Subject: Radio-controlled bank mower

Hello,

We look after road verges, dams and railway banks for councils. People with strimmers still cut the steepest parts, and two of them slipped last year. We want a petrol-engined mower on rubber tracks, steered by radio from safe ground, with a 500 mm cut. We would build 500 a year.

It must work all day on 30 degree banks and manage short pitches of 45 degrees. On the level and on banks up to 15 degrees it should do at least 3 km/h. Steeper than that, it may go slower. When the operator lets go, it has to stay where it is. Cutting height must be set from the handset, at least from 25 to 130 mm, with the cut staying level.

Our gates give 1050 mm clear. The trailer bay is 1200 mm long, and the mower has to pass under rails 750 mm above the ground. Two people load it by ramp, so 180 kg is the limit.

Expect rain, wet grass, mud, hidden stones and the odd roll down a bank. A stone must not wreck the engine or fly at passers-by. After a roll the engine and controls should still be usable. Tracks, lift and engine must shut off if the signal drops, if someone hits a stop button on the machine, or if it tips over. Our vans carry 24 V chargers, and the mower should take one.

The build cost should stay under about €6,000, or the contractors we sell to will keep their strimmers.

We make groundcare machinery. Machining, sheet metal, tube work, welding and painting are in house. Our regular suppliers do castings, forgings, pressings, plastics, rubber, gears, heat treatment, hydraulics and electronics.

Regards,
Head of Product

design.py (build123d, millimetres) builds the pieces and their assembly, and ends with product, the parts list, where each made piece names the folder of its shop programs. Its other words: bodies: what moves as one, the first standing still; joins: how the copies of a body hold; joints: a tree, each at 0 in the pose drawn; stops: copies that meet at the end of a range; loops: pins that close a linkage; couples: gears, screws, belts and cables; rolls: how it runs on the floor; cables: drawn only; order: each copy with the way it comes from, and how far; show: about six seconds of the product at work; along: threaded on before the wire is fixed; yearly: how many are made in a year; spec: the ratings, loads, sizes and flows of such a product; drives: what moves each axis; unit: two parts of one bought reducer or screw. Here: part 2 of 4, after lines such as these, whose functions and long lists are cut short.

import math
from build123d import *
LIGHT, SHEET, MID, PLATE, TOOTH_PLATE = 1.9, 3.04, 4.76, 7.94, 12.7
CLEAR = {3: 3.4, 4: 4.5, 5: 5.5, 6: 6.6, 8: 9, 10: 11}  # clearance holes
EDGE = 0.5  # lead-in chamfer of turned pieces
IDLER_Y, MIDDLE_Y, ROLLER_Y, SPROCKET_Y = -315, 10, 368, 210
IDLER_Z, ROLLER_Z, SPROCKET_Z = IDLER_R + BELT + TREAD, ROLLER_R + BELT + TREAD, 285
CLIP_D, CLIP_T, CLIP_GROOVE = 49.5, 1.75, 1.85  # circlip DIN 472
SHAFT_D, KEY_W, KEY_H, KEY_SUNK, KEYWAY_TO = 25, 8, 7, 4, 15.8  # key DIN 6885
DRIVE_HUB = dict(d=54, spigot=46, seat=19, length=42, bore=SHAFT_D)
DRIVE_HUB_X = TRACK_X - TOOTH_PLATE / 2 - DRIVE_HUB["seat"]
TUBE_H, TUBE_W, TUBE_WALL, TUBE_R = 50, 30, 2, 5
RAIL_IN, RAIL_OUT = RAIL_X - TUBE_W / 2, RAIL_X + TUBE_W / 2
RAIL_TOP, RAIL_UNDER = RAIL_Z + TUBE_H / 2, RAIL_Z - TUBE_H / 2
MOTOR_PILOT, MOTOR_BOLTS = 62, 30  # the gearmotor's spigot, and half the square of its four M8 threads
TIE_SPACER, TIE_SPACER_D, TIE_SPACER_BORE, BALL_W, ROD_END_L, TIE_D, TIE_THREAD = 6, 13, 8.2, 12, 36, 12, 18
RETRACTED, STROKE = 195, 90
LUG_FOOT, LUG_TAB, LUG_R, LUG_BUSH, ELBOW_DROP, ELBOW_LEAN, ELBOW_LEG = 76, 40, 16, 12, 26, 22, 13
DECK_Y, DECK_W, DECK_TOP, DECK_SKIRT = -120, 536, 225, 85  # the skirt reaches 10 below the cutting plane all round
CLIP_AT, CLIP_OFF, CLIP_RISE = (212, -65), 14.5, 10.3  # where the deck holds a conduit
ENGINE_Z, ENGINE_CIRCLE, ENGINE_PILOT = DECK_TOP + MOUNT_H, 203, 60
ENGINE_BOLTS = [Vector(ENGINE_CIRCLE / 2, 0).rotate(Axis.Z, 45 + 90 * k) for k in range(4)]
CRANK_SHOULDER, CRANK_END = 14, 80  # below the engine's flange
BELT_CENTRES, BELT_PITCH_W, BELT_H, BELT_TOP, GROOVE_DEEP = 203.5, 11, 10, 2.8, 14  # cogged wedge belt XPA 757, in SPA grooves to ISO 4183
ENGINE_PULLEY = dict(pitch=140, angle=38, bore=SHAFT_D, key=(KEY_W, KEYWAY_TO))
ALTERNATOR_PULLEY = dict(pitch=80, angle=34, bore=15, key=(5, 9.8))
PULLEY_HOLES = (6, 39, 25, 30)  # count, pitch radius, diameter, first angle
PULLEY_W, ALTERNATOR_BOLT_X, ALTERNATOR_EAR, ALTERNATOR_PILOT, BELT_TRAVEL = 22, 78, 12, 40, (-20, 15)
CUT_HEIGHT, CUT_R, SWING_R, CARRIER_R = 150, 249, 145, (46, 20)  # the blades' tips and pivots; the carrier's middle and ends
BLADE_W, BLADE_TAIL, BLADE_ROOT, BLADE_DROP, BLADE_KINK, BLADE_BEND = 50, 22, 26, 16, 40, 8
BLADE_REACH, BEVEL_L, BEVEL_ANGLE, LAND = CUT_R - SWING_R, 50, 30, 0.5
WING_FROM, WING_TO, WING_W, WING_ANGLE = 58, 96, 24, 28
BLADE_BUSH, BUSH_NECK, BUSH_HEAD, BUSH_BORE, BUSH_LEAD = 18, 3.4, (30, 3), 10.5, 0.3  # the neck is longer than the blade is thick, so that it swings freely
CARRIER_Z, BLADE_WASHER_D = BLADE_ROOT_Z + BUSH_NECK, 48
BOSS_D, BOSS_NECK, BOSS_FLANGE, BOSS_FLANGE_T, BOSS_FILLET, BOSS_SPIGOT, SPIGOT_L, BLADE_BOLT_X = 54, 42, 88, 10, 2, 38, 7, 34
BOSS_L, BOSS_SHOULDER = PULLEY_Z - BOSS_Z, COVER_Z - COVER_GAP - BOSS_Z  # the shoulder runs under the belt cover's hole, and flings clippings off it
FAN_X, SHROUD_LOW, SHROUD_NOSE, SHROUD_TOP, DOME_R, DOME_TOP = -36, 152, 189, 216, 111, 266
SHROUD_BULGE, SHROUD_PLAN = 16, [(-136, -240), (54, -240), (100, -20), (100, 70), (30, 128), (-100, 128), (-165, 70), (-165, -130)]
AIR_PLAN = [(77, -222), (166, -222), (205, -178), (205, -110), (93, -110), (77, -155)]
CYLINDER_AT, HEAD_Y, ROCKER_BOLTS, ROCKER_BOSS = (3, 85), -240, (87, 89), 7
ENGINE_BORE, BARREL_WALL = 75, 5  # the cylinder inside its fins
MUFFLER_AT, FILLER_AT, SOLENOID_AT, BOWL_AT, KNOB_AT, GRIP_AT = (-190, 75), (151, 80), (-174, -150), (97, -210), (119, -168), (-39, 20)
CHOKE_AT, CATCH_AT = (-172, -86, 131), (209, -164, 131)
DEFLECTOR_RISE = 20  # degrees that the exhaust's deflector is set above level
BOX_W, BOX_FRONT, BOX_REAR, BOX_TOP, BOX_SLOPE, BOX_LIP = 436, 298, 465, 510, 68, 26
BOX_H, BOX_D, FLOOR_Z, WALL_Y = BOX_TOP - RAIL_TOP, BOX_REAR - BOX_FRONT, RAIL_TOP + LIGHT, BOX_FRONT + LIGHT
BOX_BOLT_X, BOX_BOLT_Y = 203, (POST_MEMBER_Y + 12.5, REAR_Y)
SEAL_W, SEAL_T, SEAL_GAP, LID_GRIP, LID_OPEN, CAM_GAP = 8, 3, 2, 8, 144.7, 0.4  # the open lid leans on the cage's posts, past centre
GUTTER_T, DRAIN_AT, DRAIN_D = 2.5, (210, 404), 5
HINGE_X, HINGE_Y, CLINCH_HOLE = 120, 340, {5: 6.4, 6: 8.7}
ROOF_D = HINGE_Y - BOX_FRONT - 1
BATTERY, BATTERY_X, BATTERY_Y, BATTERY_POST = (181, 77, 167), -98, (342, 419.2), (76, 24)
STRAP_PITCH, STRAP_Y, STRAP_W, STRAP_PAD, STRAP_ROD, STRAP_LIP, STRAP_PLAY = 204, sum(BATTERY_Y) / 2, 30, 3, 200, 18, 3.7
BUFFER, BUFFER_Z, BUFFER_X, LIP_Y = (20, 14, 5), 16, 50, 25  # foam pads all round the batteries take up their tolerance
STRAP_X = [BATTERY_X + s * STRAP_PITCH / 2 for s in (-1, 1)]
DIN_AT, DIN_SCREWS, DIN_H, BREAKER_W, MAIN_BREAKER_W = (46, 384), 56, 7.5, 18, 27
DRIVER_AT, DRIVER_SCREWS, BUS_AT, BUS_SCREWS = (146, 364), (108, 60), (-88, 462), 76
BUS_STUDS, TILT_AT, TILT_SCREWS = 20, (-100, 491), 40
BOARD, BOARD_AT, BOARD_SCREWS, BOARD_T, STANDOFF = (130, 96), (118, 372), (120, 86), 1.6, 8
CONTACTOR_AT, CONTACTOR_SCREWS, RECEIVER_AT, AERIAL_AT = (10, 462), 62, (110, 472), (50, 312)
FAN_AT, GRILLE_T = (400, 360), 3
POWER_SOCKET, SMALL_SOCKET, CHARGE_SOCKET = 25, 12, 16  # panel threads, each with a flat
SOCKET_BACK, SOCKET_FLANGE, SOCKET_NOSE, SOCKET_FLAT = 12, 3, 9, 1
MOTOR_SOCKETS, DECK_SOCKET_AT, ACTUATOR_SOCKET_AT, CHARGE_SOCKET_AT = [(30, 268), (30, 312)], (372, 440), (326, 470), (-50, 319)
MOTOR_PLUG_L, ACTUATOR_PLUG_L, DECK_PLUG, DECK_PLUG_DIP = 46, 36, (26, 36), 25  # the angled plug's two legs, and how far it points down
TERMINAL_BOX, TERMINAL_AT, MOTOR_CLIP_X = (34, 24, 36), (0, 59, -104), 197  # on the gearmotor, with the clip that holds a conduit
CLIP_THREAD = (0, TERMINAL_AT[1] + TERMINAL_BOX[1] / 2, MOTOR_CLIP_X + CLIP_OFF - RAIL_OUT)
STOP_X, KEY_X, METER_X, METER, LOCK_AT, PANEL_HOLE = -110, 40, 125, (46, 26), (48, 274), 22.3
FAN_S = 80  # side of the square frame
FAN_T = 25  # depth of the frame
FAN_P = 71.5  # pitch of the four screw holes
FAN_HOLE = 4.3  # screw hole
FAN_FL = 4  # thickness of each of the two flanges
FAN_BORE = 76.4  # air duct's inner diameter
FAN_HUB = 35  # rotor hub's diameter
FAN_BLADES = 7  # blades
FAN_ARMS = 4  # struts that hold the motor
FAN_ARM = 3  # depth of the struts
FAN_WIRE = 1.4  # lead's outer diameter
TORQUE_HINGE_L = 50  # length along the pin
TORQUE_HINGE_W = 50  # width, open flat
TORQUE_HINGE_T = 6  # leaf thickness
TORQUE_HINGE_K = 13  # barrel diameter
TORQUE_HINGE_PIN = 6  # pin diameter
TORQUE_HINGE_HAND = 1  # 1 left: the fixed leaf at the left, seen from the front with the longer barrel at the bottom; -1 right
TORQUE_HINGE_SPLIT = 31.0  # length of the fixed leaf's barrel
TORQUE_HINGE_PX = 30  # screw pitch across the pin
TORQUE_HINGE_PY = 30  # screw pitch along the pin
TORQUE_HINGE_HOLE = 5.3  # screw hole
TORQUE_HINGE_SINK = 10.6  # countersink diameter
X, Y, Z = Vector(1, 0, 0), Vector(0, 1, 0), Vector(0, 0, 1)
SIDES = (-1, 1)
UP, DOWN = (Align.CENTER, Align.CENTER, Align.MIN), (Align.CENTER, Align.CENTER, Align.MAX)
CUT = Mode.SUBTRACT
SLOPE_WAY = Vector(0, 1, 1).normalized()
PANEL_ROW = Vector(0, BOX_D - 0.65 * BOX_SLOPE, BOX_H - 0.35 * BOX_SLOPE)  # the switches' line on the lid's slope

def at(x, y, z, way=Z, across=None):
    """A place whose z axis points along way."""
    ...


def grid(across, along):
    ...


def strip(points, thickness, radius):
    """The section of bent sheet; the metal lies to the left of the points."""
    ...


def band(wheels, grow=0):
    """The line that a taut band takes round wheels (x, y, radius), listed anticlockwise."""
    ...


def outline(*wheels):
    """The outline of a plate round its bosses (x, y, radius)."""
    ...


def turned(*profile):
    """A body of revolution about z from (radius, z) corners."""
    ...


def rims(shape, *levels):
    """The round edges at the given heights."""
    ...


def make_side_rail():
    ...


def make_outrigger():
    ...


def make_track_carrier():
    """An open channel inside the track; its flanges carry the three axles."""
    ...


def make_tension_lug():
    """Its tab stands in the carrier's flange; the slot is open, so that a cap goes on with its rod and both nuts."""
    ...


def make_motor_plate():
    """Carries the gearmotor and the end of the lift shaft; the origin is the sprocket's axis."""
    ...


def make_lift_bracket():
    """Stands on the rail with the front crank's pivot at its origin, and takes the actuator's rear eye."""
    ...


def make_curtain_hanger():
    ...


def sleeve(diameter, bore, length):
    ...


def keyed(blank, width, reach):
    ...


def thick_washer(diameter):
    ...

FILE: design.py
def vee(pitch, angle, depth):
    """The corners of a V section, from its top over the pitch circle down to depth."""
    lean = math.tan(math.radians(angle / 2))
    top, wide, narrow = pitch / 2 + BELT_TOP, BELT_PITCH_W / 2 + BELT_TOP * lean, BELT_PITCH_W / 2 - (depth - BELT_TOP) * lean
    return [(top, wide), (top - depth, narrow), (top - depth, -narrow), (top, -wide)]


def pulley(pitch, angle, bore, key):
    with BuildPart() as body:
        add(sleeve(pitch + 2 * BELT_TOP, bore, PULLEY_W))
        with Locations((0, 0, PULLEY_W / 2)):
            add(turned(*vee(pitch, angle, GROOVE_DEEP)), mode=CUT)  # section SPA
    return keyed(body.part, *key)


def make_engine_pulley():
    count, circle, size, start = PULLEY_HOLES
    with BuildPart() as body:
        add(pulley(**ENGINE_PULLEY))
        with PolarLocations(circle, count, start):
            Hole(size / 2)
    return body.part


def make_alternator_pulley():
    return pulley(**ALTERNATOR_PULLEY)


def make_blade_boss():
    with BuildPart() as boss:
        Cylinder(BOSS_FLANGE / 2, BOSS_FLANGE_T, align=UP)
        Cylinder(BOSS_D / 2, BOSS_SHOULDER, align=UP)
        Cylinder(BOSS_NECK / 2, BOSS_L, align=UP)
        Cylinder(BOSS_SPIGOT / 2, SPIGOT_L, align=DOWN)
        fillet(rims(boss.part, BOSS_FLANGE_T).sort_by(SortBy.RADIUS)[0], BOSS_FILLET)
        Hole(SHAFT_D / 2)
        chamfer(rims(boss.part, -SPIGOT_L, BOSS_L), EDGE)
        with GridLocations(2 * BLADE_BOLT_X, 0, 2, 1):
            Hole(4)  # M8
    return keyed(boss.part, KEY_W, KEYWAY_TO)


def make_blade_carrier():
    """Lies along y. Two bolts drive it, and the centre bolt's washer holds it on even if they shear."""
    middle, end = CARRIER_R
    with BuildPart() as carrier:
        with BuildSketch():
            add(outline((0, -SWING_R, end), (0.01, 0, middle), (0, SWING_R, end), (-0.01, 0, middle)))
            Circle(BOSS_SPIGOT / 2 + 0.15, mode=CUT)
            with GridLocations(2 * BLADE_BOLT_X, 0, 2, 1):
                Circle(CLEAR[8] / 2, mode=CUT)
            with GridLocations(0, 2 * SWING_R, 1, 2):
                Circle(BUSH_BORE / 2, mode=CUT)
        extrude(amount=PLATE)
    return carrier.part


def make_blade_washer():
    return thick_washer(BLADE_WASHER_D)


def make_blade_bush():
    """The origin lies on the head's inner face, which carries the blade."""
    with BuildPart() as bush:
        Cylinder(BLADE_BUSH / 2, BUSH_NECK, align=UP)
        Cylinder(BUSH_HEAD[0] / 2, BUSH_HEAD[1], align=DOWN)
        fillet(rims(bush.part, 0).sort_by(SortBy.RADIUS)[0], EDGE)
        Hole(BUSH_BORE / 2)
        chamfer(rims(bush.part, BUSH_NECK).sort_by(SortBy.RADIUS)[-1], BUSH_LEAD)
    return bush.part


def make_blade():
    """Flies out along y about its pivot, and folds back under the carrier when it strikes a stone.

    It is cranked down so that its edge runs below every bolt head; the wing behind the edge lifts the grass.
    """
    half, run = BLADE_W / 2, (SHEET - LAND) / math.tan(math.radians(BEVEL_ANGLE))
    foot = BLADE_ROOT + BLADE_DROP / math.tan(math.radians(BLADE_KINK))
    tip = Vector(-half - 6, 0) - Vector(WING_W, 0).rotate(Axis.Z, -WING_ANGLE)
    with BuildPart() as blade:
        extrude(Plane.YZ * strip([(-BLADE_TAIL, BLADE_DROP), (BLADE_ROOT, BLADE_DROP), (foot, 0), (BLADE_REACH, 0)], SHEET, BLADE_BEND), amount=half, both=True)
        fillet(blade.edges().filter_by(Axis.Z).group_by(Axis.Y)[0], 20)
        extrude(Plane.XZ.offset(-WING_FROM) * strip([tip, (-half - 6, 0), (0, 0)], SHEET, BLADE_BEND), amount=WING_TO - WING_FROM, dir=Y)
        with BuildSketch(Plane.XZ.offset(-BLADE_REACH)):
            Polygon((half, LAND), (half, SHEET), (half - run, SHEET), align=None)
        extrude(amount=BEVEL_L, dir=-Y, mode=CUT)
        Hole(BLADE_BUSH / 2 + 0.3)
    return blade.part


# Electrical box; its origin is the middle of the front wall's lower edge


def socket_hole(size, turn=0):
    """Its flat keeps a socket from turning."""
    with BuildSketch() as hole:
        Circle(size / 2 + 0.15)
        with Locations(Vector(-SOCKET_FLAT, 0).rotate(Axis.Z, turn)):
            Rectangle(size + 0.3, 2 * size, rotation=turn, mode=Mode.INTERSECT)
    return hole.sketch


def make_box():
    """Roof, front wall, floor and lip; the sides are welded in."""
    rear = BOX_D - LIGHT
    with BuildPart() as box:
        extrude(Plane.YZ * strip([(ROOF_D, BOX_H), (0, BOX_H), (0, 0), (rear, 0), (rear, BOX_LIP)], LIGHT, LIGHT), amount=BOX_W / 2, both=True)
        floor = [(BOX_BOLT_X * s, y, CLINCH_HOLE[6]) for s in SIDES for y in BOX_BOLT_Y] + [(x, STRAP_Y, CLEAR[6]) for x in STRAP_X]
        floor += [(x, y, CLEAR[4]) for x, y in floor_screws()] + [(s * DRAIN_AT[0], DRAIN_AT[1], DRAIN_D) for s in SIDES]
        top = [(x, y, CLINCH_HOLE[5]) for x, y in hinge_screws(-1)] + [(*AERIAL_AT, 10.3)]
        for level, holes in ((LIGHT, floor), (BOX_H, top)):
            with BuildSketch(Plane.XY.offset(level)):
                for x, y, d in holes:
                    with Locations((x, y - BOX_FRONT)):
                        Circle(d / 2)
            extrude(amount=-LIGHT, mode=CUT)
        with BuildSketch(Plane.XY.offset(BOX_H)):
            with Locations((CHARGE_SOCKET_AT[0], CHARGE_SOCKET_AT[1] - BOX_FRONT)):
                add(socket_hole(CHARGE_SOCKET))
        extrude(amount=-LIGHT, mode=CUT)
        with BuildSketch(Plane.XZ):
            for spots, d in ((board_screws(), 4.2), (wall_screws(), CLEAR[4])):
                with Locations(*[(x, z - RAIL_TOP) for x, z in spots]):
                    Circle(d / 2)
            with Locations(*[(x, z - RAIL_TOP) for x, z in MOTOR_SOCKETS]):
                add(socket_hole(POWER_SOCKET))
        extrude(amount=-LIGHT, mode=CUT)
    return box.part


def make_box_side():
    """Its free edges stand back from the lid by the seal's gap, and let the hinge seal out under the roof."""
    lip, roof = BOX_D - 2 * LIGHT, BOX_H - LIGHT
    back, top, slope = BOX_D - LIGHT - SEAL_GAP, roof - SEAL_GAP, BOX_SLOPE - (LIGHT + SEAL_GAP) * (2 - math.sqrt(2))
    gutter = HINGE_Y - SEAL_W - BOX_FRONT
    with BuildPart() as side:
        with BuildSketch() as plan:
            Polygon((LIGHT, LIGHT), (lip, LIGHT), (lip, BOX_LIP), (back, BOX_LIP), (back, top - slope), (back - slope, top), (gutter, top), (gutter, roof), (LIGHT, roof), align=None)
            fillet(plan.vertices().filter_by(lambda v: min(v.X, v.Y) < 2 * LIGHT), LIGHT)
            for (y, z), size, turn in ((DECK_SOCKET_AT, POWER_SOCKET, 180 + DECK_PLUG_DIP), (ACTUATOR_SOCKET_AT, SMALL_SOCKET, 90)):
                with Locations((y - BOX_FRONT, z - RAIL_TOP)):
                    add(socket_hole(size, turn), mode=CUT)
            with Locations((FAN_AT[0] - BOX_FRONT, FAN_AT[1] - RAIL_TOP)):  # the air's way in at the fan, and out at the other side
                Circle(FAN_BORE / 2, mode=CUT)
                with GridLocations(FAN_P, FAN_P, 2, 2):
                    Circle(CLEAR[4] / 2, mode=CUT)
        extrude(amount=LIGHT)
    return side.part


def floor_screws():
    return [(DRIVER_AT[0] + u, DRIVER_AT[1] + v) for u, v in grid(*DRIVER_SCREWS)] + [(DIN_AT[0] + s * DIN_SCREWS / 2, DIN_AT[1]) for s in SIDES]


def hinge_screws(leaf):
    return [(s * HINGE_X + t * TORQUE_HINGE_PY / 2, HINGE_Y + leaf * TORQUE_HINGE_PX / 2) for s in SIDES for t in SIDES]


def board_screws():
    return [(BOARD_AT[0] + u, BOARD_AT[1] + v) for u, v in grid(*BOARD_SCREWS)]


def wall_screws():
    return [(x + s * pitch / 2, z) for (x, z), pitch in ((CONTACTOR_AT, CONTACTOR_SCREWS), (BUS_AT, BUS_SCREWS), (TILT_AT, TILT_SCREWS)) for s in SIDES]


def make_lid():
    with BuildPart() as lid:
        section = strip([(BOX_D, 4), (BOX_D, BOX_H - BOX_SLOPE), (BOX_D - BOX_SLOPE, BOX_H), (HINGE_Y - BOX_FRONT + 1, BOX_H)], LIGHT, LIGHT)
        extrude(Plane.YZ * section, amount=BOX_W / 2 + LID_GRIP, both=True)  # its edges shed rain, and give a grip
        fillet(lid.edges().filter_by(Axis.Y).group_by(Axis.Z)[0], 6)
        with Locations(*[(x, y - BOX_FRONT, BOX_H) for x, y in hinge_screws(1)]):
            Hole(CLINCH_HOLE[5] / 2, LIGHT)
        with Locations(*[at(*(PANEL_ROW + X * x), SLOPE_WAY) for x in (STOP_X, KEY_X)]):
            Hole(PANEL_HOLE / 2, 2 * LIGHT)
        with Locations(at(*(PANEL_ROW + X * METER_X), SLOPE_WAY, X)):
            Box(*METER, 4 * LIGHT, mode=CUT)
        with BuildSketch(Plane.XZ.offset(-BOX_D)):
            with Locations((LOCK_AT[0], LOCK_AT[1] - RAIL_TOP)):
                Circle(8.1)
                Rectangle(13.7, 17, mode=Mode.INTERSECT)
        extrude(amount=LIGHT, mode=CUT)
    return lid.part


def make_battery_strap():
    """Presses both batteries down through its pad; its lips squeeze the buffers on their ends, and hold them sideways."""
    long = BATTERY[0] / 2 + STRAP_PLAY
    with BuildPart() as strap:
        with BuildSketch():
            RectangleRounded(STRAP_PITCH + 20, STRAP_W - 8, 6)
            Rectangle(2 * (long - SHEET), 2 * LIP_Y + BUFFER[0])
            with GridLocations(STRAP_PITCH, 0, 2, 1):
                Circle(CLEAR[6] / 2, mode=CUT)
        extrude(amount=SHEET)
        along = strip([(-long, -STRAP_LIP), (-long, 0), (long, 0), (long, -STRAP_LIP)], SHEET, SHEET)
        for side in SIDES:
            extrude(Plane.XZ.offset(side * LIP_Y) * along, amount=BUFFER[0] / 2, both=True)
    return strap.part


def make_battery_pad():
    with BuildPart() as pad:
        with BuildSketch():
            RectangleRounded(BATTERY[0] - 8, 2 * STRAP_W, 3)
        extrude(amount=STRAP_PAD)
    return pad.part


def make_battery_buffer():
    with BuildPart() as buffer:
        Box(*BUFFER, align=UP)
    return buffer.part


def make_control_board():
    with BuildPart() as board:
        with BuildSketch():
            Rectangle(*BOARD)
            with GridLocations(*BOARD_SCREWS, 2, 2):
                Circle(1.6, mode=CUT)
        extrude(amount=BOARD_T)
    return board.part


# The bought engine: 224 cc, vertical shaft, in its parts


def shroud_body(inset):
    with BuildPart() as body:
        with BuildSketch(Plane.XY.offset(SHROUD_LOW)) as plan:
            with BuildLine():
                SagittaArc(*SHROUD_PLAN[:2], -SHROUD_BULGE)
                Polyline(*SHROUD_PLAN[1:], SHROUD_PLAN[0])
            make_face()
            fillet(plan.vertices().filter_by_position(Axis.Y, -300, -200), 18)
            fillet(plan.vertices().filter_by(lambda v: (round(v.X), round(v.Y)) in SHROUD_PLAN), 70)
            if inset:
                offset(amount=-inset)
        extrude(amount=SHROUD_TOP - SHROUD_LOW + 2, taper=4)
        with BuildSketch(Plane.YZ):
            with BuildLine():
                brow = Spline((-270, SHROUD_NOSE - 4 - inset), (-190, SHROUD_NOSE + 15 - inset), (-100, SHROUD_TOP - inset), tangents=((1, 0.26), (1, 0)))
                Polyline(brow @ 1, (200, SHROUD_TOP - inset), (200, 300), (-270, 300), brow @ 0)
            make_face()
        extrude(amount=200, both=True, mode=CUT)
    return body.part


def make_engine_cover():
    with BuildPart() as cover:
        add(shroud_body(0))
        fillet(cover.edges().filter_by(lambda e: min(e.position_at(t).Z for t in (0, 1)) > SHROUD_NOSE - 5 and e.length < 240), 12)
        with BuildSketch(Plane.XY.offset(SHROUD_LOW)):
            add(cover.faces().sort_by(Axis.Z)[0].moved(Pos(0, 0, -SHROUD_LOW)))
            offset(amount=2.5)
        extrude(amount=3.5, dir=Z)  # the lip
        with BuildPart() as shoulder:
            with BuildSketch(Plane.XY.offset(SHROUD_LOW)):
                with Locations((72, -22)):
                    RectangleRounded(60, 124, 18)
            extrude(amount=SHROUD_TOP - SHROUD_LOW - 1, taper=3)
            fillet(shoulder.edges().group_by(Axis.Z)[-1], 9)
        add(shroud_body(6), mode=CUT)
    return cover.part


def dome_skin(outer, inner):
    """The dome between two depths under its face."""
    high = DOME_TOP - SHROUD_TOP
    with BuildPart() as skin:
        for inset, mode in ((outer, Mode.ADD), (inner, CUT)):
            with BuildSketch(Plane.XZ):
                with BuildLine():
                    flank = SagittaArc((DOME_R - inset, 0), (DOME_R - 31 - inset, high - 2 - max(inset, -1)), -4)
                    Polyline(flank @ 1, (DOME_R - 50, high - max(inset, -0.5)), (0, high - max(inset, -0.5)), (0, 0), flank @ 0)
                make_face()
            revolve(axis=Axis.Z, mode=mode)
    return skin.part

def make_starter_dome():
    """The slatted air inlet over the recoil starter."""
    with BuildPart() as slots:
        with Locations(*[(0, 0, 5 + 9 * k) for k in range(5)]):
            add(turned((DOME_R - 44, -2), (DOME_R + 5, -2), (DOME_R + 5, 2), (DOME_R - 44, 2)))
        Box(27, 300, 200, mode=CUT)
        for turn in (-1, 1):
            Box(3, 300, 36, rotation=(0, 0, 42 * turn), mode=CUT)  # struts under the two lowest slats
    with BuildPart() as ribs:
        for turn in (-62, 62):
            Box(6, 300, 200, rotation=(0, 0, turn))
        with GridLocations(25, 0, 2, 1):
            Box(3, 300, 200)
        Cylinder(DOME_R - 36, 200, mode=CUT)
        add(dome_skin(-2, 5), mode=Mode.INTERSECT)
    with BuildPart() as seam:
        Box(0.8, 300, 200)
        add(dome_skin(-2, 0.6), mode=Mode.INTERSECT)
    with BuildPart() as dome:
        add(dome_skin(0, 6))
        add(slots.part, mode=CUT)
        add(ribs.part)
        add(seam.part, mode=CUT)
        with Locations((0, 10 - DOME_R, 0)):
            Cylinder(9, 3, align=UP)
        with BuildSketch(Plane.XZ.offset(DOME_R - 20)) as recess:  # for its screw
            with Locations((0, 11.5)):
                Rectangle(17, 17)
            fillet(recess.vertices().group_by(Axis.Y)[-1], 8)
        extrude(amount=25, mode=CUT)
    return dome.part


def make_recoil_reel():
    return turned((0, 0), (DOME_R - 21, 0), (DOME_R - 26, 22), (DOME_R - 46, 40), (0, 40))


def make_starter_grip():
    with BuildPart() as grip:
        Box(47, 24, 11, align=UP)
        fillet(grip.edges().filter_by(Axis.Y).group_by(Axis.Z)[-1], 9)
        fillet(grip.faces().filter_by(Axis.Y).edges().filter_by(lambda e: e.center().Z > 0.1), 2)
        with Locations(at(12, 0, 0, Y)):
            Hole(8)  # the loop's eye
    return grip.part


def make_engine_block():
    x, z = CYLINDER_AT
    with BuildPart() as block:
        Cylinder(ENGINE_CIRCLE / 2 + 13, 16, align=UP)
        Cylinder(ENGINE_PILOT / 2, 8, align=DOWN)
        with Locations((0, 0, 16)):
            Cylinder(90, SHROUD_LOW - 22, align=UP)
        fillet(rims(block.part, SHROUD_LOW - 6), 16)
        with BuildSketch(Plane.XY.offset(SHROUD_LOW - 6)):
            with Locations((FAN_X + 3, 0)):
                Circle(130)  # the fan's floor
        extrude(amount=6)
        with Locations(at(x, -60, z, -Y, X)):
            Cylinder(ENGINE_BORE / 2 + BARREL_WALL, -60 - HEAD_Y, align=UP)
        with BuildSketch(*[Plane.XZ.offset(100 + 9 * k) for k in range(11)]):  # cooling fins
            with Locations(CYLINDER_AT):
                RectangleRounded(116, 108, 16)
        extrude(amount=3)
        with BuildSketch(Plane.XZ.offset(-HEAD_Y)):
            with Locations(CYLINDER_AT):
                RectangleRounded(108, 112, 14)
        extrude(amount=-40)
        with Locations(at(x - 54, HEAD_Y + 9, 55, -X)):
            Cylinder(8, 23, align=UP)  # plug cap
        with Locations((-122, 30, 45)):
            Cylinder(33, SHROUD_LOW - 50, align=UP)  # starter motor
        with Locations((0, 0, -8)):
            Cylinder(15.05, 200, align=UP, mode=CUT)
        with Locations(*ENGINE_BOLTS):
            Cylinder(4, 15, align=UP, mode=CUT)
    return block.part


def output_shaft(diameter, start, end, key, thread, depth):
    """A keyed shaft end with a tapped centre, from start to end along z; key is (width, depth, length, middle)."""
    way = math.copysign(1, end - start)
    with BuildPart() as shaft:
        with Locations((0, 0, (start + end) / 2)):
            Cylinder(diameter / 2 - 0.01, abs(end - start))
        chamfer(rims(shaft.part, end), 2 * EDGE)
        with BuildSketch(Plane.YZ.offset(diameter / 2)):
            with Locations((0, key[3])):
                SlotOverall(key[2], key[0], rotation=90)
        extrude(amount=-key[1], mode=CUT)
        with Locations(at(0, 0, end, Z * way)):
            Hole(thread / 2, depth)
    return shaft.part


def make_crankshaft():
    with BuildPart() as shaft:
        add(turned((0, -CRANK_SHOULDER), (15, -CRANK_SHOULDER), (15, 152.2), (22, 152.2), (22, 160), (80, 160), (80, 190), (22, 190), (22, 200), (0, 200)))
        with Locations((0, 0, 190)):
            with PolarLocations(58, 12):
                Box(40, 2.5, 14, align=UP)  # the flywheel's fan
        add(output_shaft(SHAFT_D, -CRANK_SHOULDER, -CRANK_END, (KEY_W, KEY_SUNK, 50, -43), 10, 30))
    return shaft.part


def make_flywheel_brake():
    """Its shoe springs onto the flywheel's rim; it is drawn held off by its solenoid."""
    with BuildPart() as brake:
        with Locations((-100, 0, SHROUD_LOW)):
            Box(50, 36, 34, align=UP)
        Cylinder(80.6, 400, mode=CUT)
        with Locations(at(-124, 0, SHROUD_LOW + 17, -X)):
            Cylinder(12, 26, align=UP)  # solenoid
    return brake.part


def make_rocker_cover():
    with BuildPart() as cover:
        with BuildSketch():
            RectangleRounded(107, 113, 13)
        extrude(amount=6)
        fillet(cover.edges().group_by(Axis.Z)[-1], 2)
        with GridLocations(*ROCKER_BOLTS, 2, 2):
            Cylinder(8.5, ROCKER_BOSS, align=UP)
        for inset, level, high in ((0, 6, 4), (7, 10, 15)):
            with BuildSketch(Plane.XY.offset(level)) as step:
                Rectangle(96 - 2 * inset, 102 - 2 * inset)
                chamfer(step.vertices(), 21 - inset)
                fillet(step.vertices(), 9)
            extrude(amount=high, taper=10)
            fillet(cover.edges().group_by(Axis.Z)[-1], high / 3)
    return cover.part


def make_muffler():
    """Along its own z, which points to the left; the origin lies on the head's side."""
    with BuildPart() as muffler:
        add(turned((0, 25), (47, 25), (52, 30), (52, 40), (53.5, 41), (52, 42), (52, 58), (53.5, 59), (52, 60), (52, 76), (0, 76)))
        with Locations((28, 20)):
            Cylinder(11, 25, align=UP)
        with Locations((0, 0, 50)):
            with PolarLocations(52, 14):
                Box(2, 2.5, 34)  # pressed ribs
    return muffler.part


def make_muffler_shield():
    with BuildPart() as shield:
        with BuildSketch():
            RectangleRounded(108, 106, 34)
        extrude(amount=52)
        fillet(shield.edges().group_by(Axis.Z)[-1], 17)
        with BuildSketch():
            RectangleRounded(112, 110, 36)
        extrude(amount=8)
        with BuildSketch(Plane.XY.offset(10)):
            RectangleRounded(111, 109, 35.5)
        extrude(amount=2)  # bead
        with BuildSketch(Plane.XY.offset(52)):
            with Locations((0, 4)):
                RectangleRounded(62, 56, 16)
        extrude(amount=1.5, taper=30)  # pressed panel
    return shield.part


def make_tailpipe():
    """Its deflector blows to the rear and upward, over the conduit and the gearmotor"""
    with BuildPart() as pipe:
        add(turned((0, 0), (20, 0), (20, 4), (12, 7), (12, 15), (14, 15), (14, 22), (10, 22), (10, 33), (13, 33), (13, 45), (10, 48), (0, 48)))
        with Locations(at(0, 0, 37, -X.rotate(Axis.Z, -DEFLECTOR_RISE))):
            Cylinder(8.5, 30, align=UP)
            Cylinder(7, 30, align=UP, mode=CUT)
        Cylinder(7.5, 45, align=UP, mode=CUT)
    return pipe.part


def make_air_box():
    with BuildPart() as box:
        with BuildSketch(Plane.XY.offset(127)) as plan:
            Polygon(*AIR_PLAN, align=None)
            fillet(plan.vertices(), 14)
        extrude(amount=78, taper=1)
        fillet(box.edges().group_by(Axis.Z)[-1], 9)
        for level, grow, high in ((135, 4, 8), (143, 2, 3)):  # the lid's rim
            with BuildSketch(Plane.XY.offset(level)):
                add(plan.sketch_local)
                offset(amount=grow)
            extrude(amount=high)
        with BuildSketch(Plane.XY.offset(60)):
            with Locations((146, -190)):
                RectangleRounded(42, 56, 7)
        extrude(amount=68)  # the elbow to the carburettor
        with Locations((*KNOB_AT, 204)):
            Cylinder(21, 3, align=UP)
            Cylinder(16, 16, align=UP)
            Cylinder(2.5, 19, align=UP)
            with PolarLocations(16, 10):
                Cylinder(2.5, 15, align=UP)
        with BuildSketch(Plane.XY.offset(205)):
            with Locations((163, -162)):
                RectangleRounded(34, 50, 6)
        extrude(amount=-1.2, mode=CUT)  # recessed panel
    return box.part


def make_carburettor():
    x, y = BOWL_AT
    with BuildPart() as body:
        with Locations((x, y)):
            add(turned((0, 12), (6, 12), (6, 20), (15, 22), (22, 31), (23, 53), (26, 53), (26, 58), (19, 60), (19, 98), (0, 98)))
        with Locations(at(CYLINDER_AT[0] + 54, y, 76, X)):
            Cylinder(15, 68, align=UP)
        with Locations(*[(x + u, y - 4, 72) for u in (-29, 23)]):
            Box(9, 44, 26)
        with Locations(*[at(x + u, y - 26, 66, -Y) for u in (-29, 23)], at(x + 32, y - 8, 44, -Y)):
            Cylinder(4, 4, align=UP)  # adjusting screws
        with Locations((x + 29, y, 45)):
            Box(20, 16, 22)  # fuel tap
    return body.part


def make_fuel_tank():
    with BuildPart() as tank:
        with BuildSketch(Plane.XY.offset(140)) as plan:
            with Locations((-4.5, 160)):
                RectangleRounded(277, 58, 22)
        extrude(amount=126)
        fillet(tank.edges().group_by(Axis.Z)[-1], 14)
        with BuildSketch(Plane.XY.offset(140)):
            with Locations((146, 115)):
                RectangleRounded(82, 150, 30)
        extrude(amount=56)
        with Locations((*FILLER_AT, 196)):
            Cylinder(31, 24, align=UP)
        with Locations((FAN_X, 125, 140)):
            Box(60, 30, 6, align=UP)  # its bracket
    return tank.part


def make_filler_cap():
    with BuildPart() as cap:
        Cylinder(32, 36, align=UP)
        fillet(rims(cap.part, 36), 11)
        Cylinder(36, 7, align=UP)
        with PolarLocations(31, 12):
            Cylinder(3, 27, align=UP)
        with Locations((0, 0, 7)):
            Cylinder(34.5, 3, align=UP)
    return cap.part


def make_starter_relay():
    with BuildPart() as relay:
        add(turned((0, 0), (9, 0), (13, 4), (13, 14), (14, 15), (13, 16), (13, 40), (14, 41), (14, 47), (11, 50), (0, 50)))
        with Locations((20, 0, -8)):
            Box(46, 12, 3, align=UP)
        Cylinder(6, 8, align=DOWN)
    return relay.part


def make_choke_bracket():
    """Hangs under the engine cover's lip; the origin lies on the solenoid's axis."""
    top = SHROUD_LOW - CHOKE_AT[2]
    with BuildPart() as bracket:
        with BuildSketch(Plane.XZ.offset(-9)) as plan:
            Polygon((-13, -4), (-2, -11), (10, -11), (10, top), (-1, top), (-13, top - 8), align=None)
            fillet(plan.vertices(), 2)
        extrude(amount=-2)
    return bracket.part


def make_choke_solenoid():
    return turned((0, 0), (7, 0), (9, 2), (9, 12), (7.5, 12), (7.5, 17), (10.5, 17), (10.5, 23), (9, 23), (9, 42), (7, 44), (4, 44), (4, 49), (0, 49))


def make_air_box_catch():
    with BuildPart() as catch:
        with BuildSketch():
            RectangleRounded(14, 36, 4)
        extrude(amount=3)
        Cylinder(4, 12, align=UP)
    return catch.part


# Other bought units


def make_reducer_case():
    """The gearmotor's origin lies on its flange, and its shaft points along z."""
    nose = DRIVE_HUB_X - RAIL_OUT - 4
    with BuildPart() as case:
        add(turned((36, -80), (50, -80), (52, -78), (52, -2), (50, 0), (MOTOR_PILOT / 2, 0), (MOTOR_PILOT / 2, nose - 1), (MOTOR_PILOT / 2 - 1, nose),
                   (27.5, nose), (27.5, -4), (24, -4), (24, -18), (44, -18), (44, -72), (36, -72)))
        with GridLocations(2 * MOTOR_BOLTS, 2 * MOTOR_BOLTS, 2, 2):
            Hole(4, 15)
    return case.part


def make_reducer_output():
    """The shaft with its planet carrier; the gears' teeth are left off."""
    seat = DRIVE_HUB_X - RAIL_OUT
    with BuildPart() as output:
        add(turned((0, -28), (40, -28), (40, -20), (18, -20), (18, -4), (14.97, -4), (14.97, seat), (0, seat)))
        with Locations(*[(0, 0, z) for z in (-28, -50)]):
            with PolarLocations(25.5, 3):
                Cylinder(17.5, 18, align=DOWN)
                Cylinder(5, 22, align=DOWN)
        add(output_shaft(SHAFT_D, seat, seat + DRIVE_HUB["length"] - 2, (KEY_W, KEY_SUNK, 32, seat + 20), 10, 24))
    return output.part


def ring(bore, diameter, width):
    with BuildPart() as body:
        Cylinder(diameter / 2, width, align=UP)
        Hole(bore / 2)
    return body.part


def make_motor_stator():
    with BuildPart() as stator:
        add(turned((6.05, -80), (50, -80), (50, -90), (48, -90), (48, -184), (50, -184), (50, -192), (47, -195), (6.05, -195), (6.05, -186), (44, -186),
                   (44, -168), (35, -168), (35, -98), (44, -98), (44, -88), (6.05, -88)))
        with Locations(TERMINAL_AT):
            Box(*TERMINAL_BOX)
            Cylinder(10.5, TERMINAL_BOX[2] / 2 + 8, align=DOWN)  # the cable's gland
        with Locations(at(*CLIP_THREAD, Y)):
            Hole(2.5, 13)  # M5
    return stator.part


def make_motor_rotor():
    return turned((0, -30), (7, -30), (7, -79.8), (6, -79.8), (6, -88.2), (12, -88.2), (28, -98), (34, -98), (34, -162), (16, -170), (16, -185.8), (6, -185.8),
                  (6, -201), (28, -201), (28, -207), (0, -207))


def make_motor_brake():
    """Its lever frees the track by hand, so that a dead mower can be towed; it is drawn fixed"""
    with BuildPart() as brake:
        add(turned((6.2, -195), (38, -195), (38, -222), (35, -225), (0, -225), (0, -207.2), (29, -207.2), (29, -200.8), (6.2, -200.8)))
        with Locations(at(0, 36, -212, Y)):
            add(turned((0, 0), (6, 0), (6, 8), (3, 8), (3, 34), (7, 40), (7, 54), (5, 56), (0, 56)))
    return brake.part


def make_actuator_case():
    """The origin is the rear pin, which lies along y; the rod runs out along z."""
    with BuildPart() as case:
        with BuildSketch(Plane.XY.offset(14)):
            with Locations((-19, 0)):
                SlotCenterToCenter(38, 44)
        extrude(amount=30)
        fillet(case.edges().filter_by(GeomType.CIRCLE), 2.5)
        with BuildSketch(Plane.XZ):
            Circle(10)
            Rectangle(20, 15, align=(Align.CENTER, Align.MIN))
            Circle(5.05, mode=CUT)
        extrude(amount=9.5, both=True)
        with Locations((-38, 0, 44)):
            add(turned((0, 0), (18, 0), (18, 55), (15, 58), (0, 58)))  # motor
        add(turned((10.1, 44), (16.5, 44), (16.5, 164), (18, 164), (18, 178), (10.1, 178)))
    return case.part


def make_actuator_rod():
    with BuildPart() as rod:
        add(turned((0, 10), (8, 10), (10, 8), (10, 44 - RETRACTED), (0, 44 - RETRACTED)))
        Box(20, 19, 2 * RETRACTED, mode=Mode.INTERSECT)
        with Locations(at(0, 0, 0, Y)):
            Hole(5.05)
    return rod.part


def make_alternator_case():
    with BuildPart() as case:
        with BuildSketch():
            add(outline((ALTERNATOR_BOLT_X, 0, 13), (0, 0.01, 56), (-ALTERNATOR_BOLT_X, 0, 13), (0, -0.01, 56)))
            with GridLocations(2 * ALTERNATOR_BOLT_X, 0, 2, 1):
                Circle(CLEAR[8] / 2, mode=CUT)
        extrude(amount=ALTERNATOR_EAR)
        add(turned((0, -8), (ALTERNATOR_PILOT / 2, -8), (ALTERNATOR_PILOT / 2, 0), (55, 0), (55, 34), (59, 34), (59, 84), (55, 84), (55, 118), (48, 125), (0, 125)))
        with Locations((0, 0, 102), (0, 0, 23)):
            with PolarLocations(55, 12, 15):
                Box(8, 6, 16, mode=CUT)  # vents
        with Locations((-59, 0, 102)):
            Box(16, 16, 24)  # regulator and terminal
        add(turned((0, -8), (10.05, -8), (10.05, 25), (43, 25), (43, 93), (0, 93)), mode=CUT)
    return case.part


def make_alternator_rotor():
    with BuildPart() as rotor:
        add(turned((0, -CRANK_SHOULDER), (10, -CRANK_SHOULDER), (10, 25.2), (42, 25.2), (42, 92.8), (0, 92.8)))
        add(output_shaft(ALTERNATOR_PULLEY["bore"], -CRANK_SHOULDER, 1 - CRANK_SHOULDER - PULLEY_W, (5, 3, 16, -24), 6, 18))
    return rotor.part


def make_v_belt():
    """Its cogs are left off"""
    radius = ENGINE_PULLEY["pitch"] / 2
    with BuildPart() as belt:
        with BuildSketch(Plane.YZ):
            Polygon(*[(-r, z) for r, z in vee(2 * radius, ENGINE_PULLEY["angle"], BELT_H)], align=None)
        sweep(path=band([(0, 0, radius), (0, BELT_CENTRES, ALTERNATOR_PULLEY["pitch"] / 2)]))
    return belt.part


def make_conduit_elbow():
    """Its stud points down z, and the conduit leaves along x."""
    with BuildPart() as elbow:
        Cylinder(5, 7, align=DOWN)
        Cylinder(11, ELBOW_LEG + 12, align=UP)
        fillet(rims(elbow.part, ELBOW_LEG + 12), 4)
        with Locations(at(0, 0, ELBOW_LEG, X)):
            add(turned((0, 0), (10.5, 0), (10.5, 14), (12, 14), (12, 24), (0, 24)))
    return elbow.part


def make_conduit_holder():
    """Its stud points down z, and the conduit snaps into it along x."""
    with BuildPart() as holder:
        Cylinder(5, 7, align=DOWN)
        Cylinder(9, 4, align=UP)
        with BuildSketch(Plane.YZ):
            with Locations((0, ELBOW_LEG)):
                Circle(10.5)
                Circle(8, mode=CUT)
                Rectangle(12, 12, align=(Align.CENTER, Align.MIN), mode=CUT)
        extrude(amount=6, both=True)
    return holder.part


def make_battery():
    with BuildPart() as battery:
        Box(*BATTERY, align=UP)
        fillet(battery.edges().filter_by(Axis.Z), 5)
        with Locations(*[(s * BATTERY_POST[0], BATTERY_POST[1], BATTERY[2]) for s in SIDES]):
            Cylinder(6, 4, align=UP)
    return battery.part


def footed(size, foot, holes):
    """A case on a thin foot with M4 clearance holes."""
    with BuildPart() as case:
        Box(*size, align=UP)
        fillet(case.edges().filter_by(Axis.Z), 3)
        Box(*foot, 4, align=UP)
        with Locations(*holes):
            Hole(CLEAR[4] / 2)
    return case.part


def make_motor_driver():
    with BuildPart() as driver:
        add(footed((92, 76, 34), (120, 76), grid(*DRIVER_SCREWS)))
        with Locations((0, 0, 34)):
            with GridLocations(0, 7, 1, 5):
                Box(56, 2.5, 10, align=UP)  # fins
            with GridLocations(76, 24, 2, 3):
                Cylinder(5, 5, align=UP)  # studs: left motor, supply and right motor
    return driver.part


def make_bus_block():
    with BuildPart() as block:
        add(footed((60, 30, 24), (88, 30), [(s * BUS_SCREWS / 2, 0) for s in SIDES]))
        with Locations((0, 0, 24)):
            Box(56, 20, 3, align=UP)  # the minus bar
            with GridLocations(BUS_STUDS, 0, 3, 1):
                Cylinder(5, 14, align=UP)
    return block.part


def make_tilt_switch():
    return footed((28, 24, 20), (50, 14), [(s * TILT_SCREWS / 2, 0) for s in SIDES])


def make_contactor():
    with BuildPart() as contactor:
        add(footed((46, 42, 48), (74, 20), [(s * CONTACTOR_SCREWS / 2, 0) for s in SIDES]))
        with Locations((0, 0, 48)):
            with GridLocations(26, 0, 2, 1):
                Cylinder(5, 8, align=UP)
    return contactor.part


def make_din_rail():
    """Top-hat rail EN 60715, 35 x 7.5."""
    with BuildPart() as rail:
        with BuildSketch(Plane.YZ):
            half = [(12.5, 1), (12.5, DIN_H), (17.5, DIN_H), (17.5, DIN_H - 1), (13.5, DIN_H - 1), (13.5, 0)]
            Polygon(*half, *[(-y, z) for y, z in half[::-1]], align=None)
        extrude(amount=DIN_SCREWS / 2 + 5, both=True)
        with GridLocations(DIN_SCREWS, 0, 2, 1):
            Hole(CLEAR[4] / 2)
    return rail.part


def make_breaker(width):
    """Its catches reach under the lips of a 35 mm rail at z = 0."""
    with BuildPart() as breaker:
        with BuildSketch(Plane.YZ):
            half = [(17.6, 0), (17.6, -1.05), (17, -1.05), (17.8, -4), (41, -4), (41, 42), (22, 42), (22, 62)]
            Polygon(*half, *[(-y, z) for y, z in half[::-1]], align=None)
        extrude(amount=width / 2 - 0.1, both=True)
        with Locations((0, 6, 62)):
            Box(12, 8, 9, align=UP)
    return breaker.part


def make_receiver():
    with BuildPart() as receiver:
        Box(48, 28, 15, align=UP)
        fillet(receiver.edges().filter_by(Axis.Z), 3)
    return receiver.part


def make_fan_frame():
    with BuildPart() as frame:
        with BuildSketch(Plane.XY, Plane.XY.offset(FAN_T - FAN_FL)):
            RectangleRounded(FAN_S, FAN_S, (FAN_S - FAN_P) * 0.42)
        extrude(amount=FAN_FL)
        with Locations((0, 0, FAN_T / 2)):
            Cylinder(FAN_S / 2 - 0.2, FAN_T)
            Cylinder(FAN_BORE / 2, FAN_T, mode=Mode.SUBTRACT)
        with Locations((0, 0, FAN_ARM / 2)):
            Cylinder(FAN_HUB / 2, FAN_ARM)  # motor's base, with the circuit board inside
        reach = (FAN_BORE + 1 - FAN_HUB) / 2 + 1
        for k in range(FAN_ARMS):
            with Locations(Location((0, 0, 0), (0, 0, 360 / FAN_ARMS * k - 90)) * Location((FAN_HUB / 2 - 1 + reach / 2, 0, FAN_ARM / 2))):
                Box(reach, 2 * FAN_WIRE + 1.4, FAN_ARM)
        with Locations(*[(x, y, FAN_T / 2) for x in (-FAN_P / 2, FAN_P / 2) for y in (-FAN_P / 2, FAN_P / 2)]):
            Cylinder(FAN_HOLE / 2, FAN_T, mode=Mode.SUBTRACT)
        with Locations((0, -FAN_HUB / 2 + 1 - FAN_S / 2, FAN_WIRE / 2)):
            Box(2 * FAN_WIRE + 0.1, FAN_S, FAN_WIRE + 0.1, mode=Mode.SUBTRACT)  # the leads' channel, out through the flange
    return frame.part


def make_fan_rotor():
    low, high = FAN_ARM + 0.4, FAN_T - 0.5
    tall, tip = high - low - 0.8, FAN_BORE / 2 - 0.012 * FAN_S - 0.1
    with BuildPart() as blade:
        for r, lean in ((FAN_HUB / 2 - 0.6, 48), (tip + 2, 28)):
            c, s = math.cos(math.radians(lean)), math.sin(math.radians(lean))
            half = tall / s / 2 * 0.94
            with BuildSketch(Plane((r, 0, (low + high) / 2), (0, c, s), (1, 0, 0))):
                with BuildLine():
                    ThreePointArc((-half, 0), (0, half * 0.14 + 0.5 + FAN_S / 150), (half, 0))
                    ThreePointArc((half, 0), (0, half * 0.14), (-half, 0))
                make_face()
        loft()
        with Locations((0, 0, (low + high) / 2)):
            Cylinder(tip, high - low, mode=Mode.INTERSECT)
    with BuildPart() as rotor:
        with Locations((0, 0, (low + high) / 2)):
            Cylinder(FAN_HUB / 2, high - low)
        fillet(rotor.edges().group_by(Axis.Z)[-1], FAN_HUB * 0.04)
        for k in range(FAN_BLADES):
            add(blade.part.rotate(Axis.Z, 360 / FAN_BLADES * k))
    return rotor.part


def make_fan_leads():
    start, end = -FAN_HUB / 2 + 0.9, -FAN_S / 2 - 12  # the first 12 mm of about 300
    with BuildPart() as leads:
        with Locations(*[Location((x, (start + end) / 2, FAN_WIRE / 2), (90, 0, 0)) for x in (-FAN_WIRE / 2, FAN_WIRE / 2)]):
            Cylinder(FAN_WIRE / 2 - 0.02, start - end)
    return leads.part


def make_fan_guard():
    """Its four pegs are pushed into the holes of the fan's free flange; their barbs are left off"""
    with BuildPart() as guard:
        with BuildSketch():
            RectangleRounded(FAN_S, FAN_S, 4)
            for k in range(4):
                Circle(FAN_BORE / 2 - 7.5 * k, mode=CUT)
                Circle(FAN_BORE / 2 - 7.5 * k - 5.5)
            for turn in (45, -45):
                Rectangle(FAN_S, 2.5, rotation=turn)
        extrude(amount=-GRILLE_T)
        with GridLocations(FAN_P, FAN_P, 2, 2):
            Cylinder(FAN_HOLE / 2 + 0.04, FAN_FL, align=UP)
    return guard.part


def panel_unit(thread, length, *head):
    """A part that stands in a panel's hole: its head above z = 0, its thread below."""
    return turned((0, -length), (thread / 2, -length), (thread / 2, 0), *head)


def make_stop_button():
    with BuildPart() as button:
        add(panel_unit(22, 13, (15, 0), (15, 11), (9, 11), (9, 20), (20, 20), (20, 39), (0, 39)))
        fillet(rims(button.part, 39), 9)
    return button.part


def make_key_switch():
    with BuildPart() as switch:
        add(panel_unit(22, 13, (15, 0), (15, 9), (12, 13), (0, 13)))
        with Locations((0, 0, 13)):
            Box(2.5, 20, 20, align=UP)
    return switch.part


def make_contact_block():
    with BuildPart() as block:
        Box(29, 29, 6, align=DOWN)
        Box(20, 38, 34, align=DOWN)
    return block.part


def make_voltmeter():
    with BuildPart() as meter:
        Box(METER[0] + 4, METER[1] + 4, 3, align=UP)
        Box(METER[0] - 0.4, METER[1] - 0.4, 20, align=DOWN)
        with BuildSketch(Plane.XZ):
            Polygon(*[(s * x, z) for s, order in ((1, 1), (-1, -1)) for x, z in ((METER[0] / 2 + 0.5, -LIGHT), (METER[0] / 2 - 0.3, -8))[::order]], align=None)
        extrude(amount=5, both=True)  # catches
    return meter.part


def make_socket(size):
    """A keyed bulkhead socket; its pins are left off"""
    bore, tip = 0.35 * size, SOCKET_FLANGE + SOCKET_NOSE
    with BuildPart() as socket:
        add(panel_unit(size, SOCKET_BACK, (size / 2 + 3, 0), (size / 2 + 3, SOCKET_FLANGE), (size / 2, SOCKET_FLANGE), (size / 2, tip), (bore + EDGE, tip),
                       (bore, tip - EDGE), (bore, SOCKET_FLANGE + 1), (0, SOCKET_FLANGE + 1)))
        with Locations((size / 2, 0, 0)):
            Box(2 * SOCKET_FLAT, size, SOCKET_BACK, align=DOWN, mode=CUT)
        with Locations((bore, 0, SOCKET_FLANGE)):
            Box(2, 1.6, SOCKET_NOSE - 1, align=UP)  # key
    return socket.part


def plug_head(size, length):
    """A plug's coupling ring, keyed insert and body; the origin lies on its socket's flange."""
    insert, deep = 0.35 * size - 0.15, SOCKET_NOSE + 0.2
    with BuildPart() as head:
        add(turned((0, 1.3), (insert - EDGE, 1.3), (insert, 1.3 + EDGE), (insert, deep), (size / 2, deep), (size / 2, 0), (size / 2 + 3, 0), (size / 2 + 3, 15),
                   (size / 2, 15), (size / 2, length - 2), (size / 2 - 2, length), (0, length)))
        with Locations((insert, 0, 0)):
            Box(2.2, 2, deep, align=UP, mode=CUT)
    return head.part


def make_deck_plug():
    """The conduit leaves along x."""
    high, reach = DECK_PLUG
    with BuildPart() as plug:
        add(plug_head(POWER_SOCKET, high + 14))
        with Locations(at(0, 0, high, X)):
            add(turned((0, 0), (10.5, 0), (10.5, reach - 12), (12, reach - 12), (12, reach), (0, reach)))
    return plug.part


def make_charge_cap():
    half = CHARGE_SOCKET / 2
    return turned((0, SOCKET_NOSE), (half, SOCKET_NOSE), (half, 0), (half + 3, 0), (half + 3, 10), (half + 2, 11), (0, 11))


def make_lid_seal():
    """Foam tape inside the lid, which the edge of a side wall presses into."""
    back, top, slope = BOX_D - LIGHT, BOX_H - LIGHT, BOX_SLOPE - LIGHT * (2 - math.sqrt(2))
    with BuildPart() as seal:
        section = strip([(back, BOX_LIP + 1), (back, top - slope), (back - slope, top), (HINGE_Y + SEAL_W - BOX_FRONT, top)], SEAL_T, 1)
        extrude(Plane.YZ * section, amount=SEAL_W / 2, both=True)
    return seal.part


def make_hinge_seal():
    """Stuck under the roof; the lid's edge presses on its raised lip. It is the joint's gutter, and runs out over both side walls."""
    with BuildPart() as seal:
        with BuildSketch(Plane.YZ):
            Polygon((-SEAL_W, 0), (-SEAL_W, -GUTTER_T), (SEAL_W, -GUTTER_T), (SEAL_W, 0.4), (2, 0.4), (1, 0), align=None)
        extrude(amount=BOX_W / 2 + LID_GRIP - 2, both=True)
    return seal.part


def make_grille():
    """Its louvres slope down and out; the filter mat behind them is left off"""
    with BuildPart() as grille:
        Cylinder(FAN_BORE / 2 + 2, 10, align=UP)
        Hole(FAN_BORE / 2)
        with Locations((0, 0, 5)):
            with GridLocations(0, 8, 1, 9):
                Box(FAN_BORE + 4, 1.5, 12, rotation=(45, 0, 0))
        Cylinder(FAN_BORE / 2 + 2, 10, align=UP, mode=Mode.INTERSECT)
        with BuildSketch():
            RectangleRounded(84, 84, 6)
            Circle(FAN_BORE / 2 + 1, mode=CUT)
            with GridLocations(FAN_P, FAN_P, 2, 2):
                Circle(CLEAR[4] / 2, mode=CUT)
        extrude(amount=GRILLE_T)
    return grille.part


def make_tie_mount():
    """A stuck-on base with its cable tie; the leads run along x."""
    with BuildPart() as mount:
        Box(19, 19, 4, align=UP)
        with Locations(at(-1.25, 0, 9, X)):
            add(ring(9, 11, 2.5))
    return mount.part


def make_conduit_clip():
    """The conduit runs along y, and the screw stands at x = CLIP_OFF."""
    with BuildPart() as clip:
        with BuildSketch(Plane.XZ):
            with Locations((0, CLIP_RISE)):
                Circle(CLIP_RISE)
            Rectangle(CLIP_OFF + 6, 1.6, align=(Align.MIN, Align.MIN))
            with Locations((0, CLIP_RISE)):
                Circle(8, mode=CUT)
        extrude(amount=7.2, both=True)
        with Locations((CLIP_OFF, 0)):
            Hole(2.65)
    return clip.part


def torque_hinge_helper(side, low, high):
    """A leaf whose barrel reaches from low to high along the pin."""
    inner = TORQUE_HINGE_K / 2 + 0.3
    with BuildPart() as leaf:
        with Locations((side * (TORQUE_HINGE_W / 2 + inner) / 2, 0, TORQUE_HINGE_T / 2)):
            Box(TORQUE_HINGE_W / 2 - inner, TORQUE_HINGE_L, TORQUE_HINGE_T)
        fillet(leaf.edges().filter_by(Axis.Z).sort_by(lambda e: side * e.center().X)[-2:], 3)
        chamfer(leaf.faces().sort_by(Axis.Z)[-1].edges().sort_by(lambda e: side * e.center().X)[1:], 0.6)
        with Locations((side * (inner + 0.1) / 2, (low + high) / 2, TORQUE_HINGE_T / 2)):
            Box(inner + 0.1, high - low, TORQUE_HINGE_T)
        with Locations(Location((0, (low + high) / 2, TORQUE_HINGE_K / 2), (90, 0, 0))):
            Cylinder(TORQUE_HINGE_K / 2, high - low)
            Cylinder(TORQUE_HINGE_PIN / 2 + 0.02, high - low, mode=Mode.SUBTRACT)
        with Locations((side * TORQUE_HINGE_PX / 2, -TORQUE_HINGE_PY / 2, TORQUE_HINGE_T), (side * TORQUE_HINGE_PX / 2, TORQUE_HINGE_PY / 2, TORQUE_HINGE_T)):
            CounterSinkHole(TORQUE_HINGE_HOLE / 2, TORQUE_HINGE_SINK / 2, counter_sink_angle=90)
    return leaf.part


def make_torque_hinge_fixed_leaf():
    return torque_hinge_helper(-TORQUE_HINGE_HAND, -TORQUE_HINGE_L / 2, TORQUE_HINGE_SPLIT - TORQUE_HINGE_L / 2)


def make_torque_hinge_moving_leaf():
    return torque_hinge_helper(TORQUE_HINGE_HAND, TORQUE_HINGE_SPLIT - TORQUE_HINGE_L / 2 + 0.2, TORQUE_HINGE_L / 2)


def make_torque_hinge_pin():
    with BuildPart() as pin:
        with Locations(Location((0, 0, TORQUE_HINGE_K / 2), (90, 0, 0))):
            Cylinder(TORQUE_HINGE_PIN / 2, TORQUE_HINGE_L - 1)  # held in the fixed leaf; the moving one rubs on it
    return pin.part


def make_lock_barrel():
    with BuildPart() as barrel:
        Cylinder(8, 12, align=DOWN)
        Box(13.5, 17, 24, mode=Mode.INTERSECT)
        Cylinder(10, 2, align=UP)
        Hole(5.55)
    return barrel.part


def make_lock_plug():
    with BuildPart() as plug:
        add(turned((0, 3.5), (7, 3.5), (7, 2.1), (5.5, 2.1), (5.5, -12.1), (0, -12.1)))
        with Locations((0, 0, 3.5)):
            Box(1.6, 9, 4, mode=CUT)
    return plug.part


def make_lock_cam():
    """Cranked, to reach along y behind the box's lip."""
    with BuildPart() as cam:
        add(turned((0, -12.1), (7, -12.1), (7, -14.1), (3.5, -14.1), (3.5, -17), (0, -17)))
        extrude(Plane.YZ * strip([(0, -14.1), (17, -14.1), (17, -2 * LIGHT - CAM_GAP - 2), (29, -2 * LIGHT - CAM_GAP - 2)], 2, 1), amount=6, both=True)
        with Locations(*[Pos(s * 2, 24, -2 * LIGHT - CAM_GAP) * Rot(0, s * 20, 0) for s in SIDES]):
            Box(10, 14, 3, align=UP, mode=CUT)  # ramps that draw the lid onto its seal
    return cam.part


# Standard parts

FLANGED = {6: (10, 6.6, 14.2), 8: (13, 8.1, 18), 10: (15, 9.2, 22.3)}  # DIN 6921 and 6923: across flats, head, flange
ACROSS = {4: 7, 5: 8, 6: 10, 8: 13, 10: 16}
SHOULDERED = {10: (8, 13, 16, 7, 5)}  # ISO 7379: thread, its length, head, its height, socket


def hexagon(across, height):
    with BuildPart() as body:
        with BuildSketch():
            RegularPolygon(across / 2, 6, major_radius=False)
        extrude(amount=height)
        Cone(0.48 * across + 1.7 * height, 0.48 * across, height, align=UP, mode=Mode.INTERSECT)
    return body.part


def flanged(size, height):
    across, _, flange = FLANGED[size]
    with BuildPart() as head:
        add(hexagon(across, height))
        add(turned((0, 0), (flange / 2, 0), (flange / 2, 0.15 * size), (across / 2 - 0.2, 0.32 * size), (0, 0.32 * size)))
    return head.part


def screw(head, size, length, socket=0):
    with BuildPart() as body:
        add(head)
        add(turned((0, 0), (size / 2, 0), (size / 2, 0.06 * size - length), (0.44 * size, -length), (0, -length)))
        if socket:
            with BuildSketch(Plane.XY.offset(head.bounding_box().max.Z)):
                RegularPolygon(socket / 2, 6, major_radius=False)
            extrude(amount=-0.6 * socket, mode=CUT)
    return body.part


def dished_head(size, height):
    with BuildPart() as head:
        add(flanged(size, height))
        with Locations((0, 0, height)):
            Cone(0.3 * FLANGED[size][0], 0.36 * FLANGED[size][0], 0.6, align=DOWN, mode=CUT)
    return head.part


def make_flange_bolt(size, length):
    return screw(dished_head(size, FLANGED[size][1]), size, length)


def round_head(diameter, height):
    with BuildPart() as head:
        Cylinder(diameter / 2, height, align=UP)
        fillet(rims(head.part, height), 0.75 * height)
    return head.part


def cap_head(diameter, height):
    return turned((0, 0), (diameter / 2, 0), (diameter / 2, height - 0.6), (diameter / 2 - 0.6, height), (0, height))


def make_square_bolt():
    with BuildPart() as head:
        Cylinder(5.25, 2, align=UP)
        Box(8, 8, 8, align=UP)
        chamfer(head.edges().group_by(Axis.Z)[-1], 0.6)
    return screw(head.part, 6, 12)


def bored(blank, bore):
    with BuildPart() as body:
        add(blank)
        Hole(bore / 2)
    return body.part


def make_nut(size, height):
    return bored(hexagon(ACROSS[size], height), size)


def make_clinch_nut(size, body, height):
    shank = CLINCH_HOLE[size] / 2
    return turned((size / 2, height), (size / 2, -0.9), (shank, -0.9), (shank, 0), (body / 2, 0), (body / 2, height))


def make_shoulder_screw(size, length):
    thread, reach, head, high, socket = SHOULDERED[size]
    return screw(turned((0, 0), (size / 2 - 0.01, 0), (size / 2 - 0.01, length), (head / 2, length), (head / 2, length + high - 0.6), (head / 2 - 0.6, length + high), (0, length + high)),
                 thread, reach, socket)


def make_rod(size, length):
    with BuildPart() as rod:
        Cylinder(size / 2, length, align=DOWN)
        chamfer(rims(rod.part, -length), 0.06 * size)
    return rod.part


def make_bush(bore, outside, length, flange, thick):
    r = bore / 2 + 0.025
    return turned((r, thick), (r, thick - length), (outside / 2 - 0.2, thick - length), (outside / 2, thick - length + 0.6), (outside / 2, 0), (flange / 2, 0), (flange / 2, thick))


def make_key(width, height, length):
    with BuildPart() as key:
        with BuildSketch():
            SlotOverall(length, width)
        extrude(amount=height)
    return key.part


def make_circlip():
    with BuildPart() as clip:
        with BuildSketch():
            Circle(CLIP_D / 2)
            with Locations((0, -0.9)):
                Circle(CLIP_D / 2 - 3.5, mode=CUT)
            with Locations(*[(s * 6.2, -20.4) for s in SIDES]):
                Circle(2.6)
                Circle(1.25, mode=CUT)
            Rectangle(7.3, CLIP_D, align=(Align.CENTER, Align.MAX), mode=CUT)
        extrude(amount=CLIP_T)
    return clip.part

def make_rod_end():
    """The ball's bore lies along y, and the shank points down z."""
    with BuildPart() as body:
        Cylinder(11, 9, rotation=(90, 0, 0))
        with Locations((0, 0, -ROD_END_L)):
            Cylinder(6.25, ROD_END_L - 9.5, align=UP)
            add(hexagon(14, 5))
            Cylinder(4, 16, align=UP, mode=CUT)
        Sphere(7.97, mode=CUT)
    return body.part


def make_rod_end_ball():
    with BuildPart() as ball:
        Sphere(7.94)
        Box(16, BALL_W, 16, mode=Mode.INTERSECT)
        Cylinder(4, BALL_W, rotation=(90, 0, 0), mode=CUT)
    return ball.part


def make_tube_plug():
    with BuildPart() as plug:
        with BuildSketch():
            RectangleRounded(TUBE_H, TUBE_W, TUBE_R)
        extrude(amount=5)
        fillet(plug.edges().group_by(Axis.Z)[-1], 4)
        with BuildSketch():
            RectangleRounded(TUBE_H - 2 * TUBE_WALL + 0.08, TUBE_W - 2 * TUBE_WALL + 0.08, TUBE_R - TUBE_WALL + 0.04)
            RectangleRounded(TUBE_H - 4 * TUBE_WALL, TUBE_W - 4 * TUBE_WALL, 1, mode=CUT)
        extrude(amount=-12)
    return plug.part


def make_aerial():
    return panel_unit(10, 10, (8, 0), (8, 6), (5, 9), (4, 24), (2.5, 27), (0, 27))


# Places


def flank(side, x, y, z, thickness=PLATE):
    """A plate that stands lengthwise with its inner face x from the middle."""
    return at(x if side > 0 else -x - thickness, y, z, X, Y)


def outward(side, x, y, z, across=None):
    return at(side * x, y, z, X * side, across or Y * side)


def inward(side, x, y, z, across=None):
    return at(side * x, y, z, X * -side, across or Y * -side)


def behind(place, depth):
    """The far face of a stack that a bolt passes, for its nut."""
    return place * at(0, 0, -depth, -Z)


def key_seat(diameter, depth, middle):
    return at(diameter / 2 - depth, 0, middle, X, Z)


ELBOW_WAY, DECK_PLUG_WAY = -Z.rotate(Axis.X, -ELBOW_LEAN), -Y.rotate(Axis.X, DECK_PLUG_DIP)
DECK_CLIP, MOTOR_CLIP = (CLIP_AT[0], DECK_Y + CLIP_AT[1], DECK_TOP), (MOTOR_CLIP_X, SPROCKET_Y, SPROCKET_Z + CLIP_THREAD[1])
ENGINE, ALTERNATOR = Pos(0, DECK_Y, ENGINE_Z), Pos(0, DECK_Y + BELT_CENTRES, ENGINE_Z)
SLOPE = Vector(0, BOX_FRONT, RAIL_TOP) + PANEL_ROW

if __name__ == "__main__":
    bolt = {size: make_flange_bolt(*size) for size in ((6, 12), (6, 16), (6, 40), (8, 16), (8, 20), (8, 25), (8, 45), (8, 65), (8, 100),
                                                        (10, 25), (10, 30), (10, 40), (10, 55), (10, 65))}
    collar_nut = {size: bored(flanged(size, size), size) for size in FLANGED}
    nut_m10, nut_m6, thin_m8 = make_nut(10, 8.4), make_nut(6, 5.2), make_nut(8, 4)
    lock_m4, lock_m5, lock_m6 = make_nut(4, 5), make_nut(5, 6.2), make_nut(6, 7)
    pan_m4, pan_m3 = screw(round_head(8, 3.1), 4, 12, 2.5), screw(round_head(5.6, 2.4), 3, 6, 2)
    grille_screw, clip_screw = screw(round_head(8, 3.1), 4, 16, 2.5), screw(cap_head(8.5, 5), 5, 12, 4)
    hinge_screw = screw(turned((0, -3.1), (2.5, -3.1), (5.6, 0), (0, 0)), 5, 10, 3)
    end_screw, tie_screw, clamp_bolt = screw(round_head(17.5, 5.5), 10, 25, 6), screw(cap_head(13, 8), 8, 30, 6), screw(hexagon(16, 6.4), 10, 45)
    side_rail, outrigger, carrier, tension_lug = make_side_rail(), make_outrigger(), make_track_carrier(), make_tension_lug()
    motor_plate, lift_bracket, hanger, plug = make_motor_plate(), make_lift_bracket(), make_curtain_hanger(), make_tube_plug()
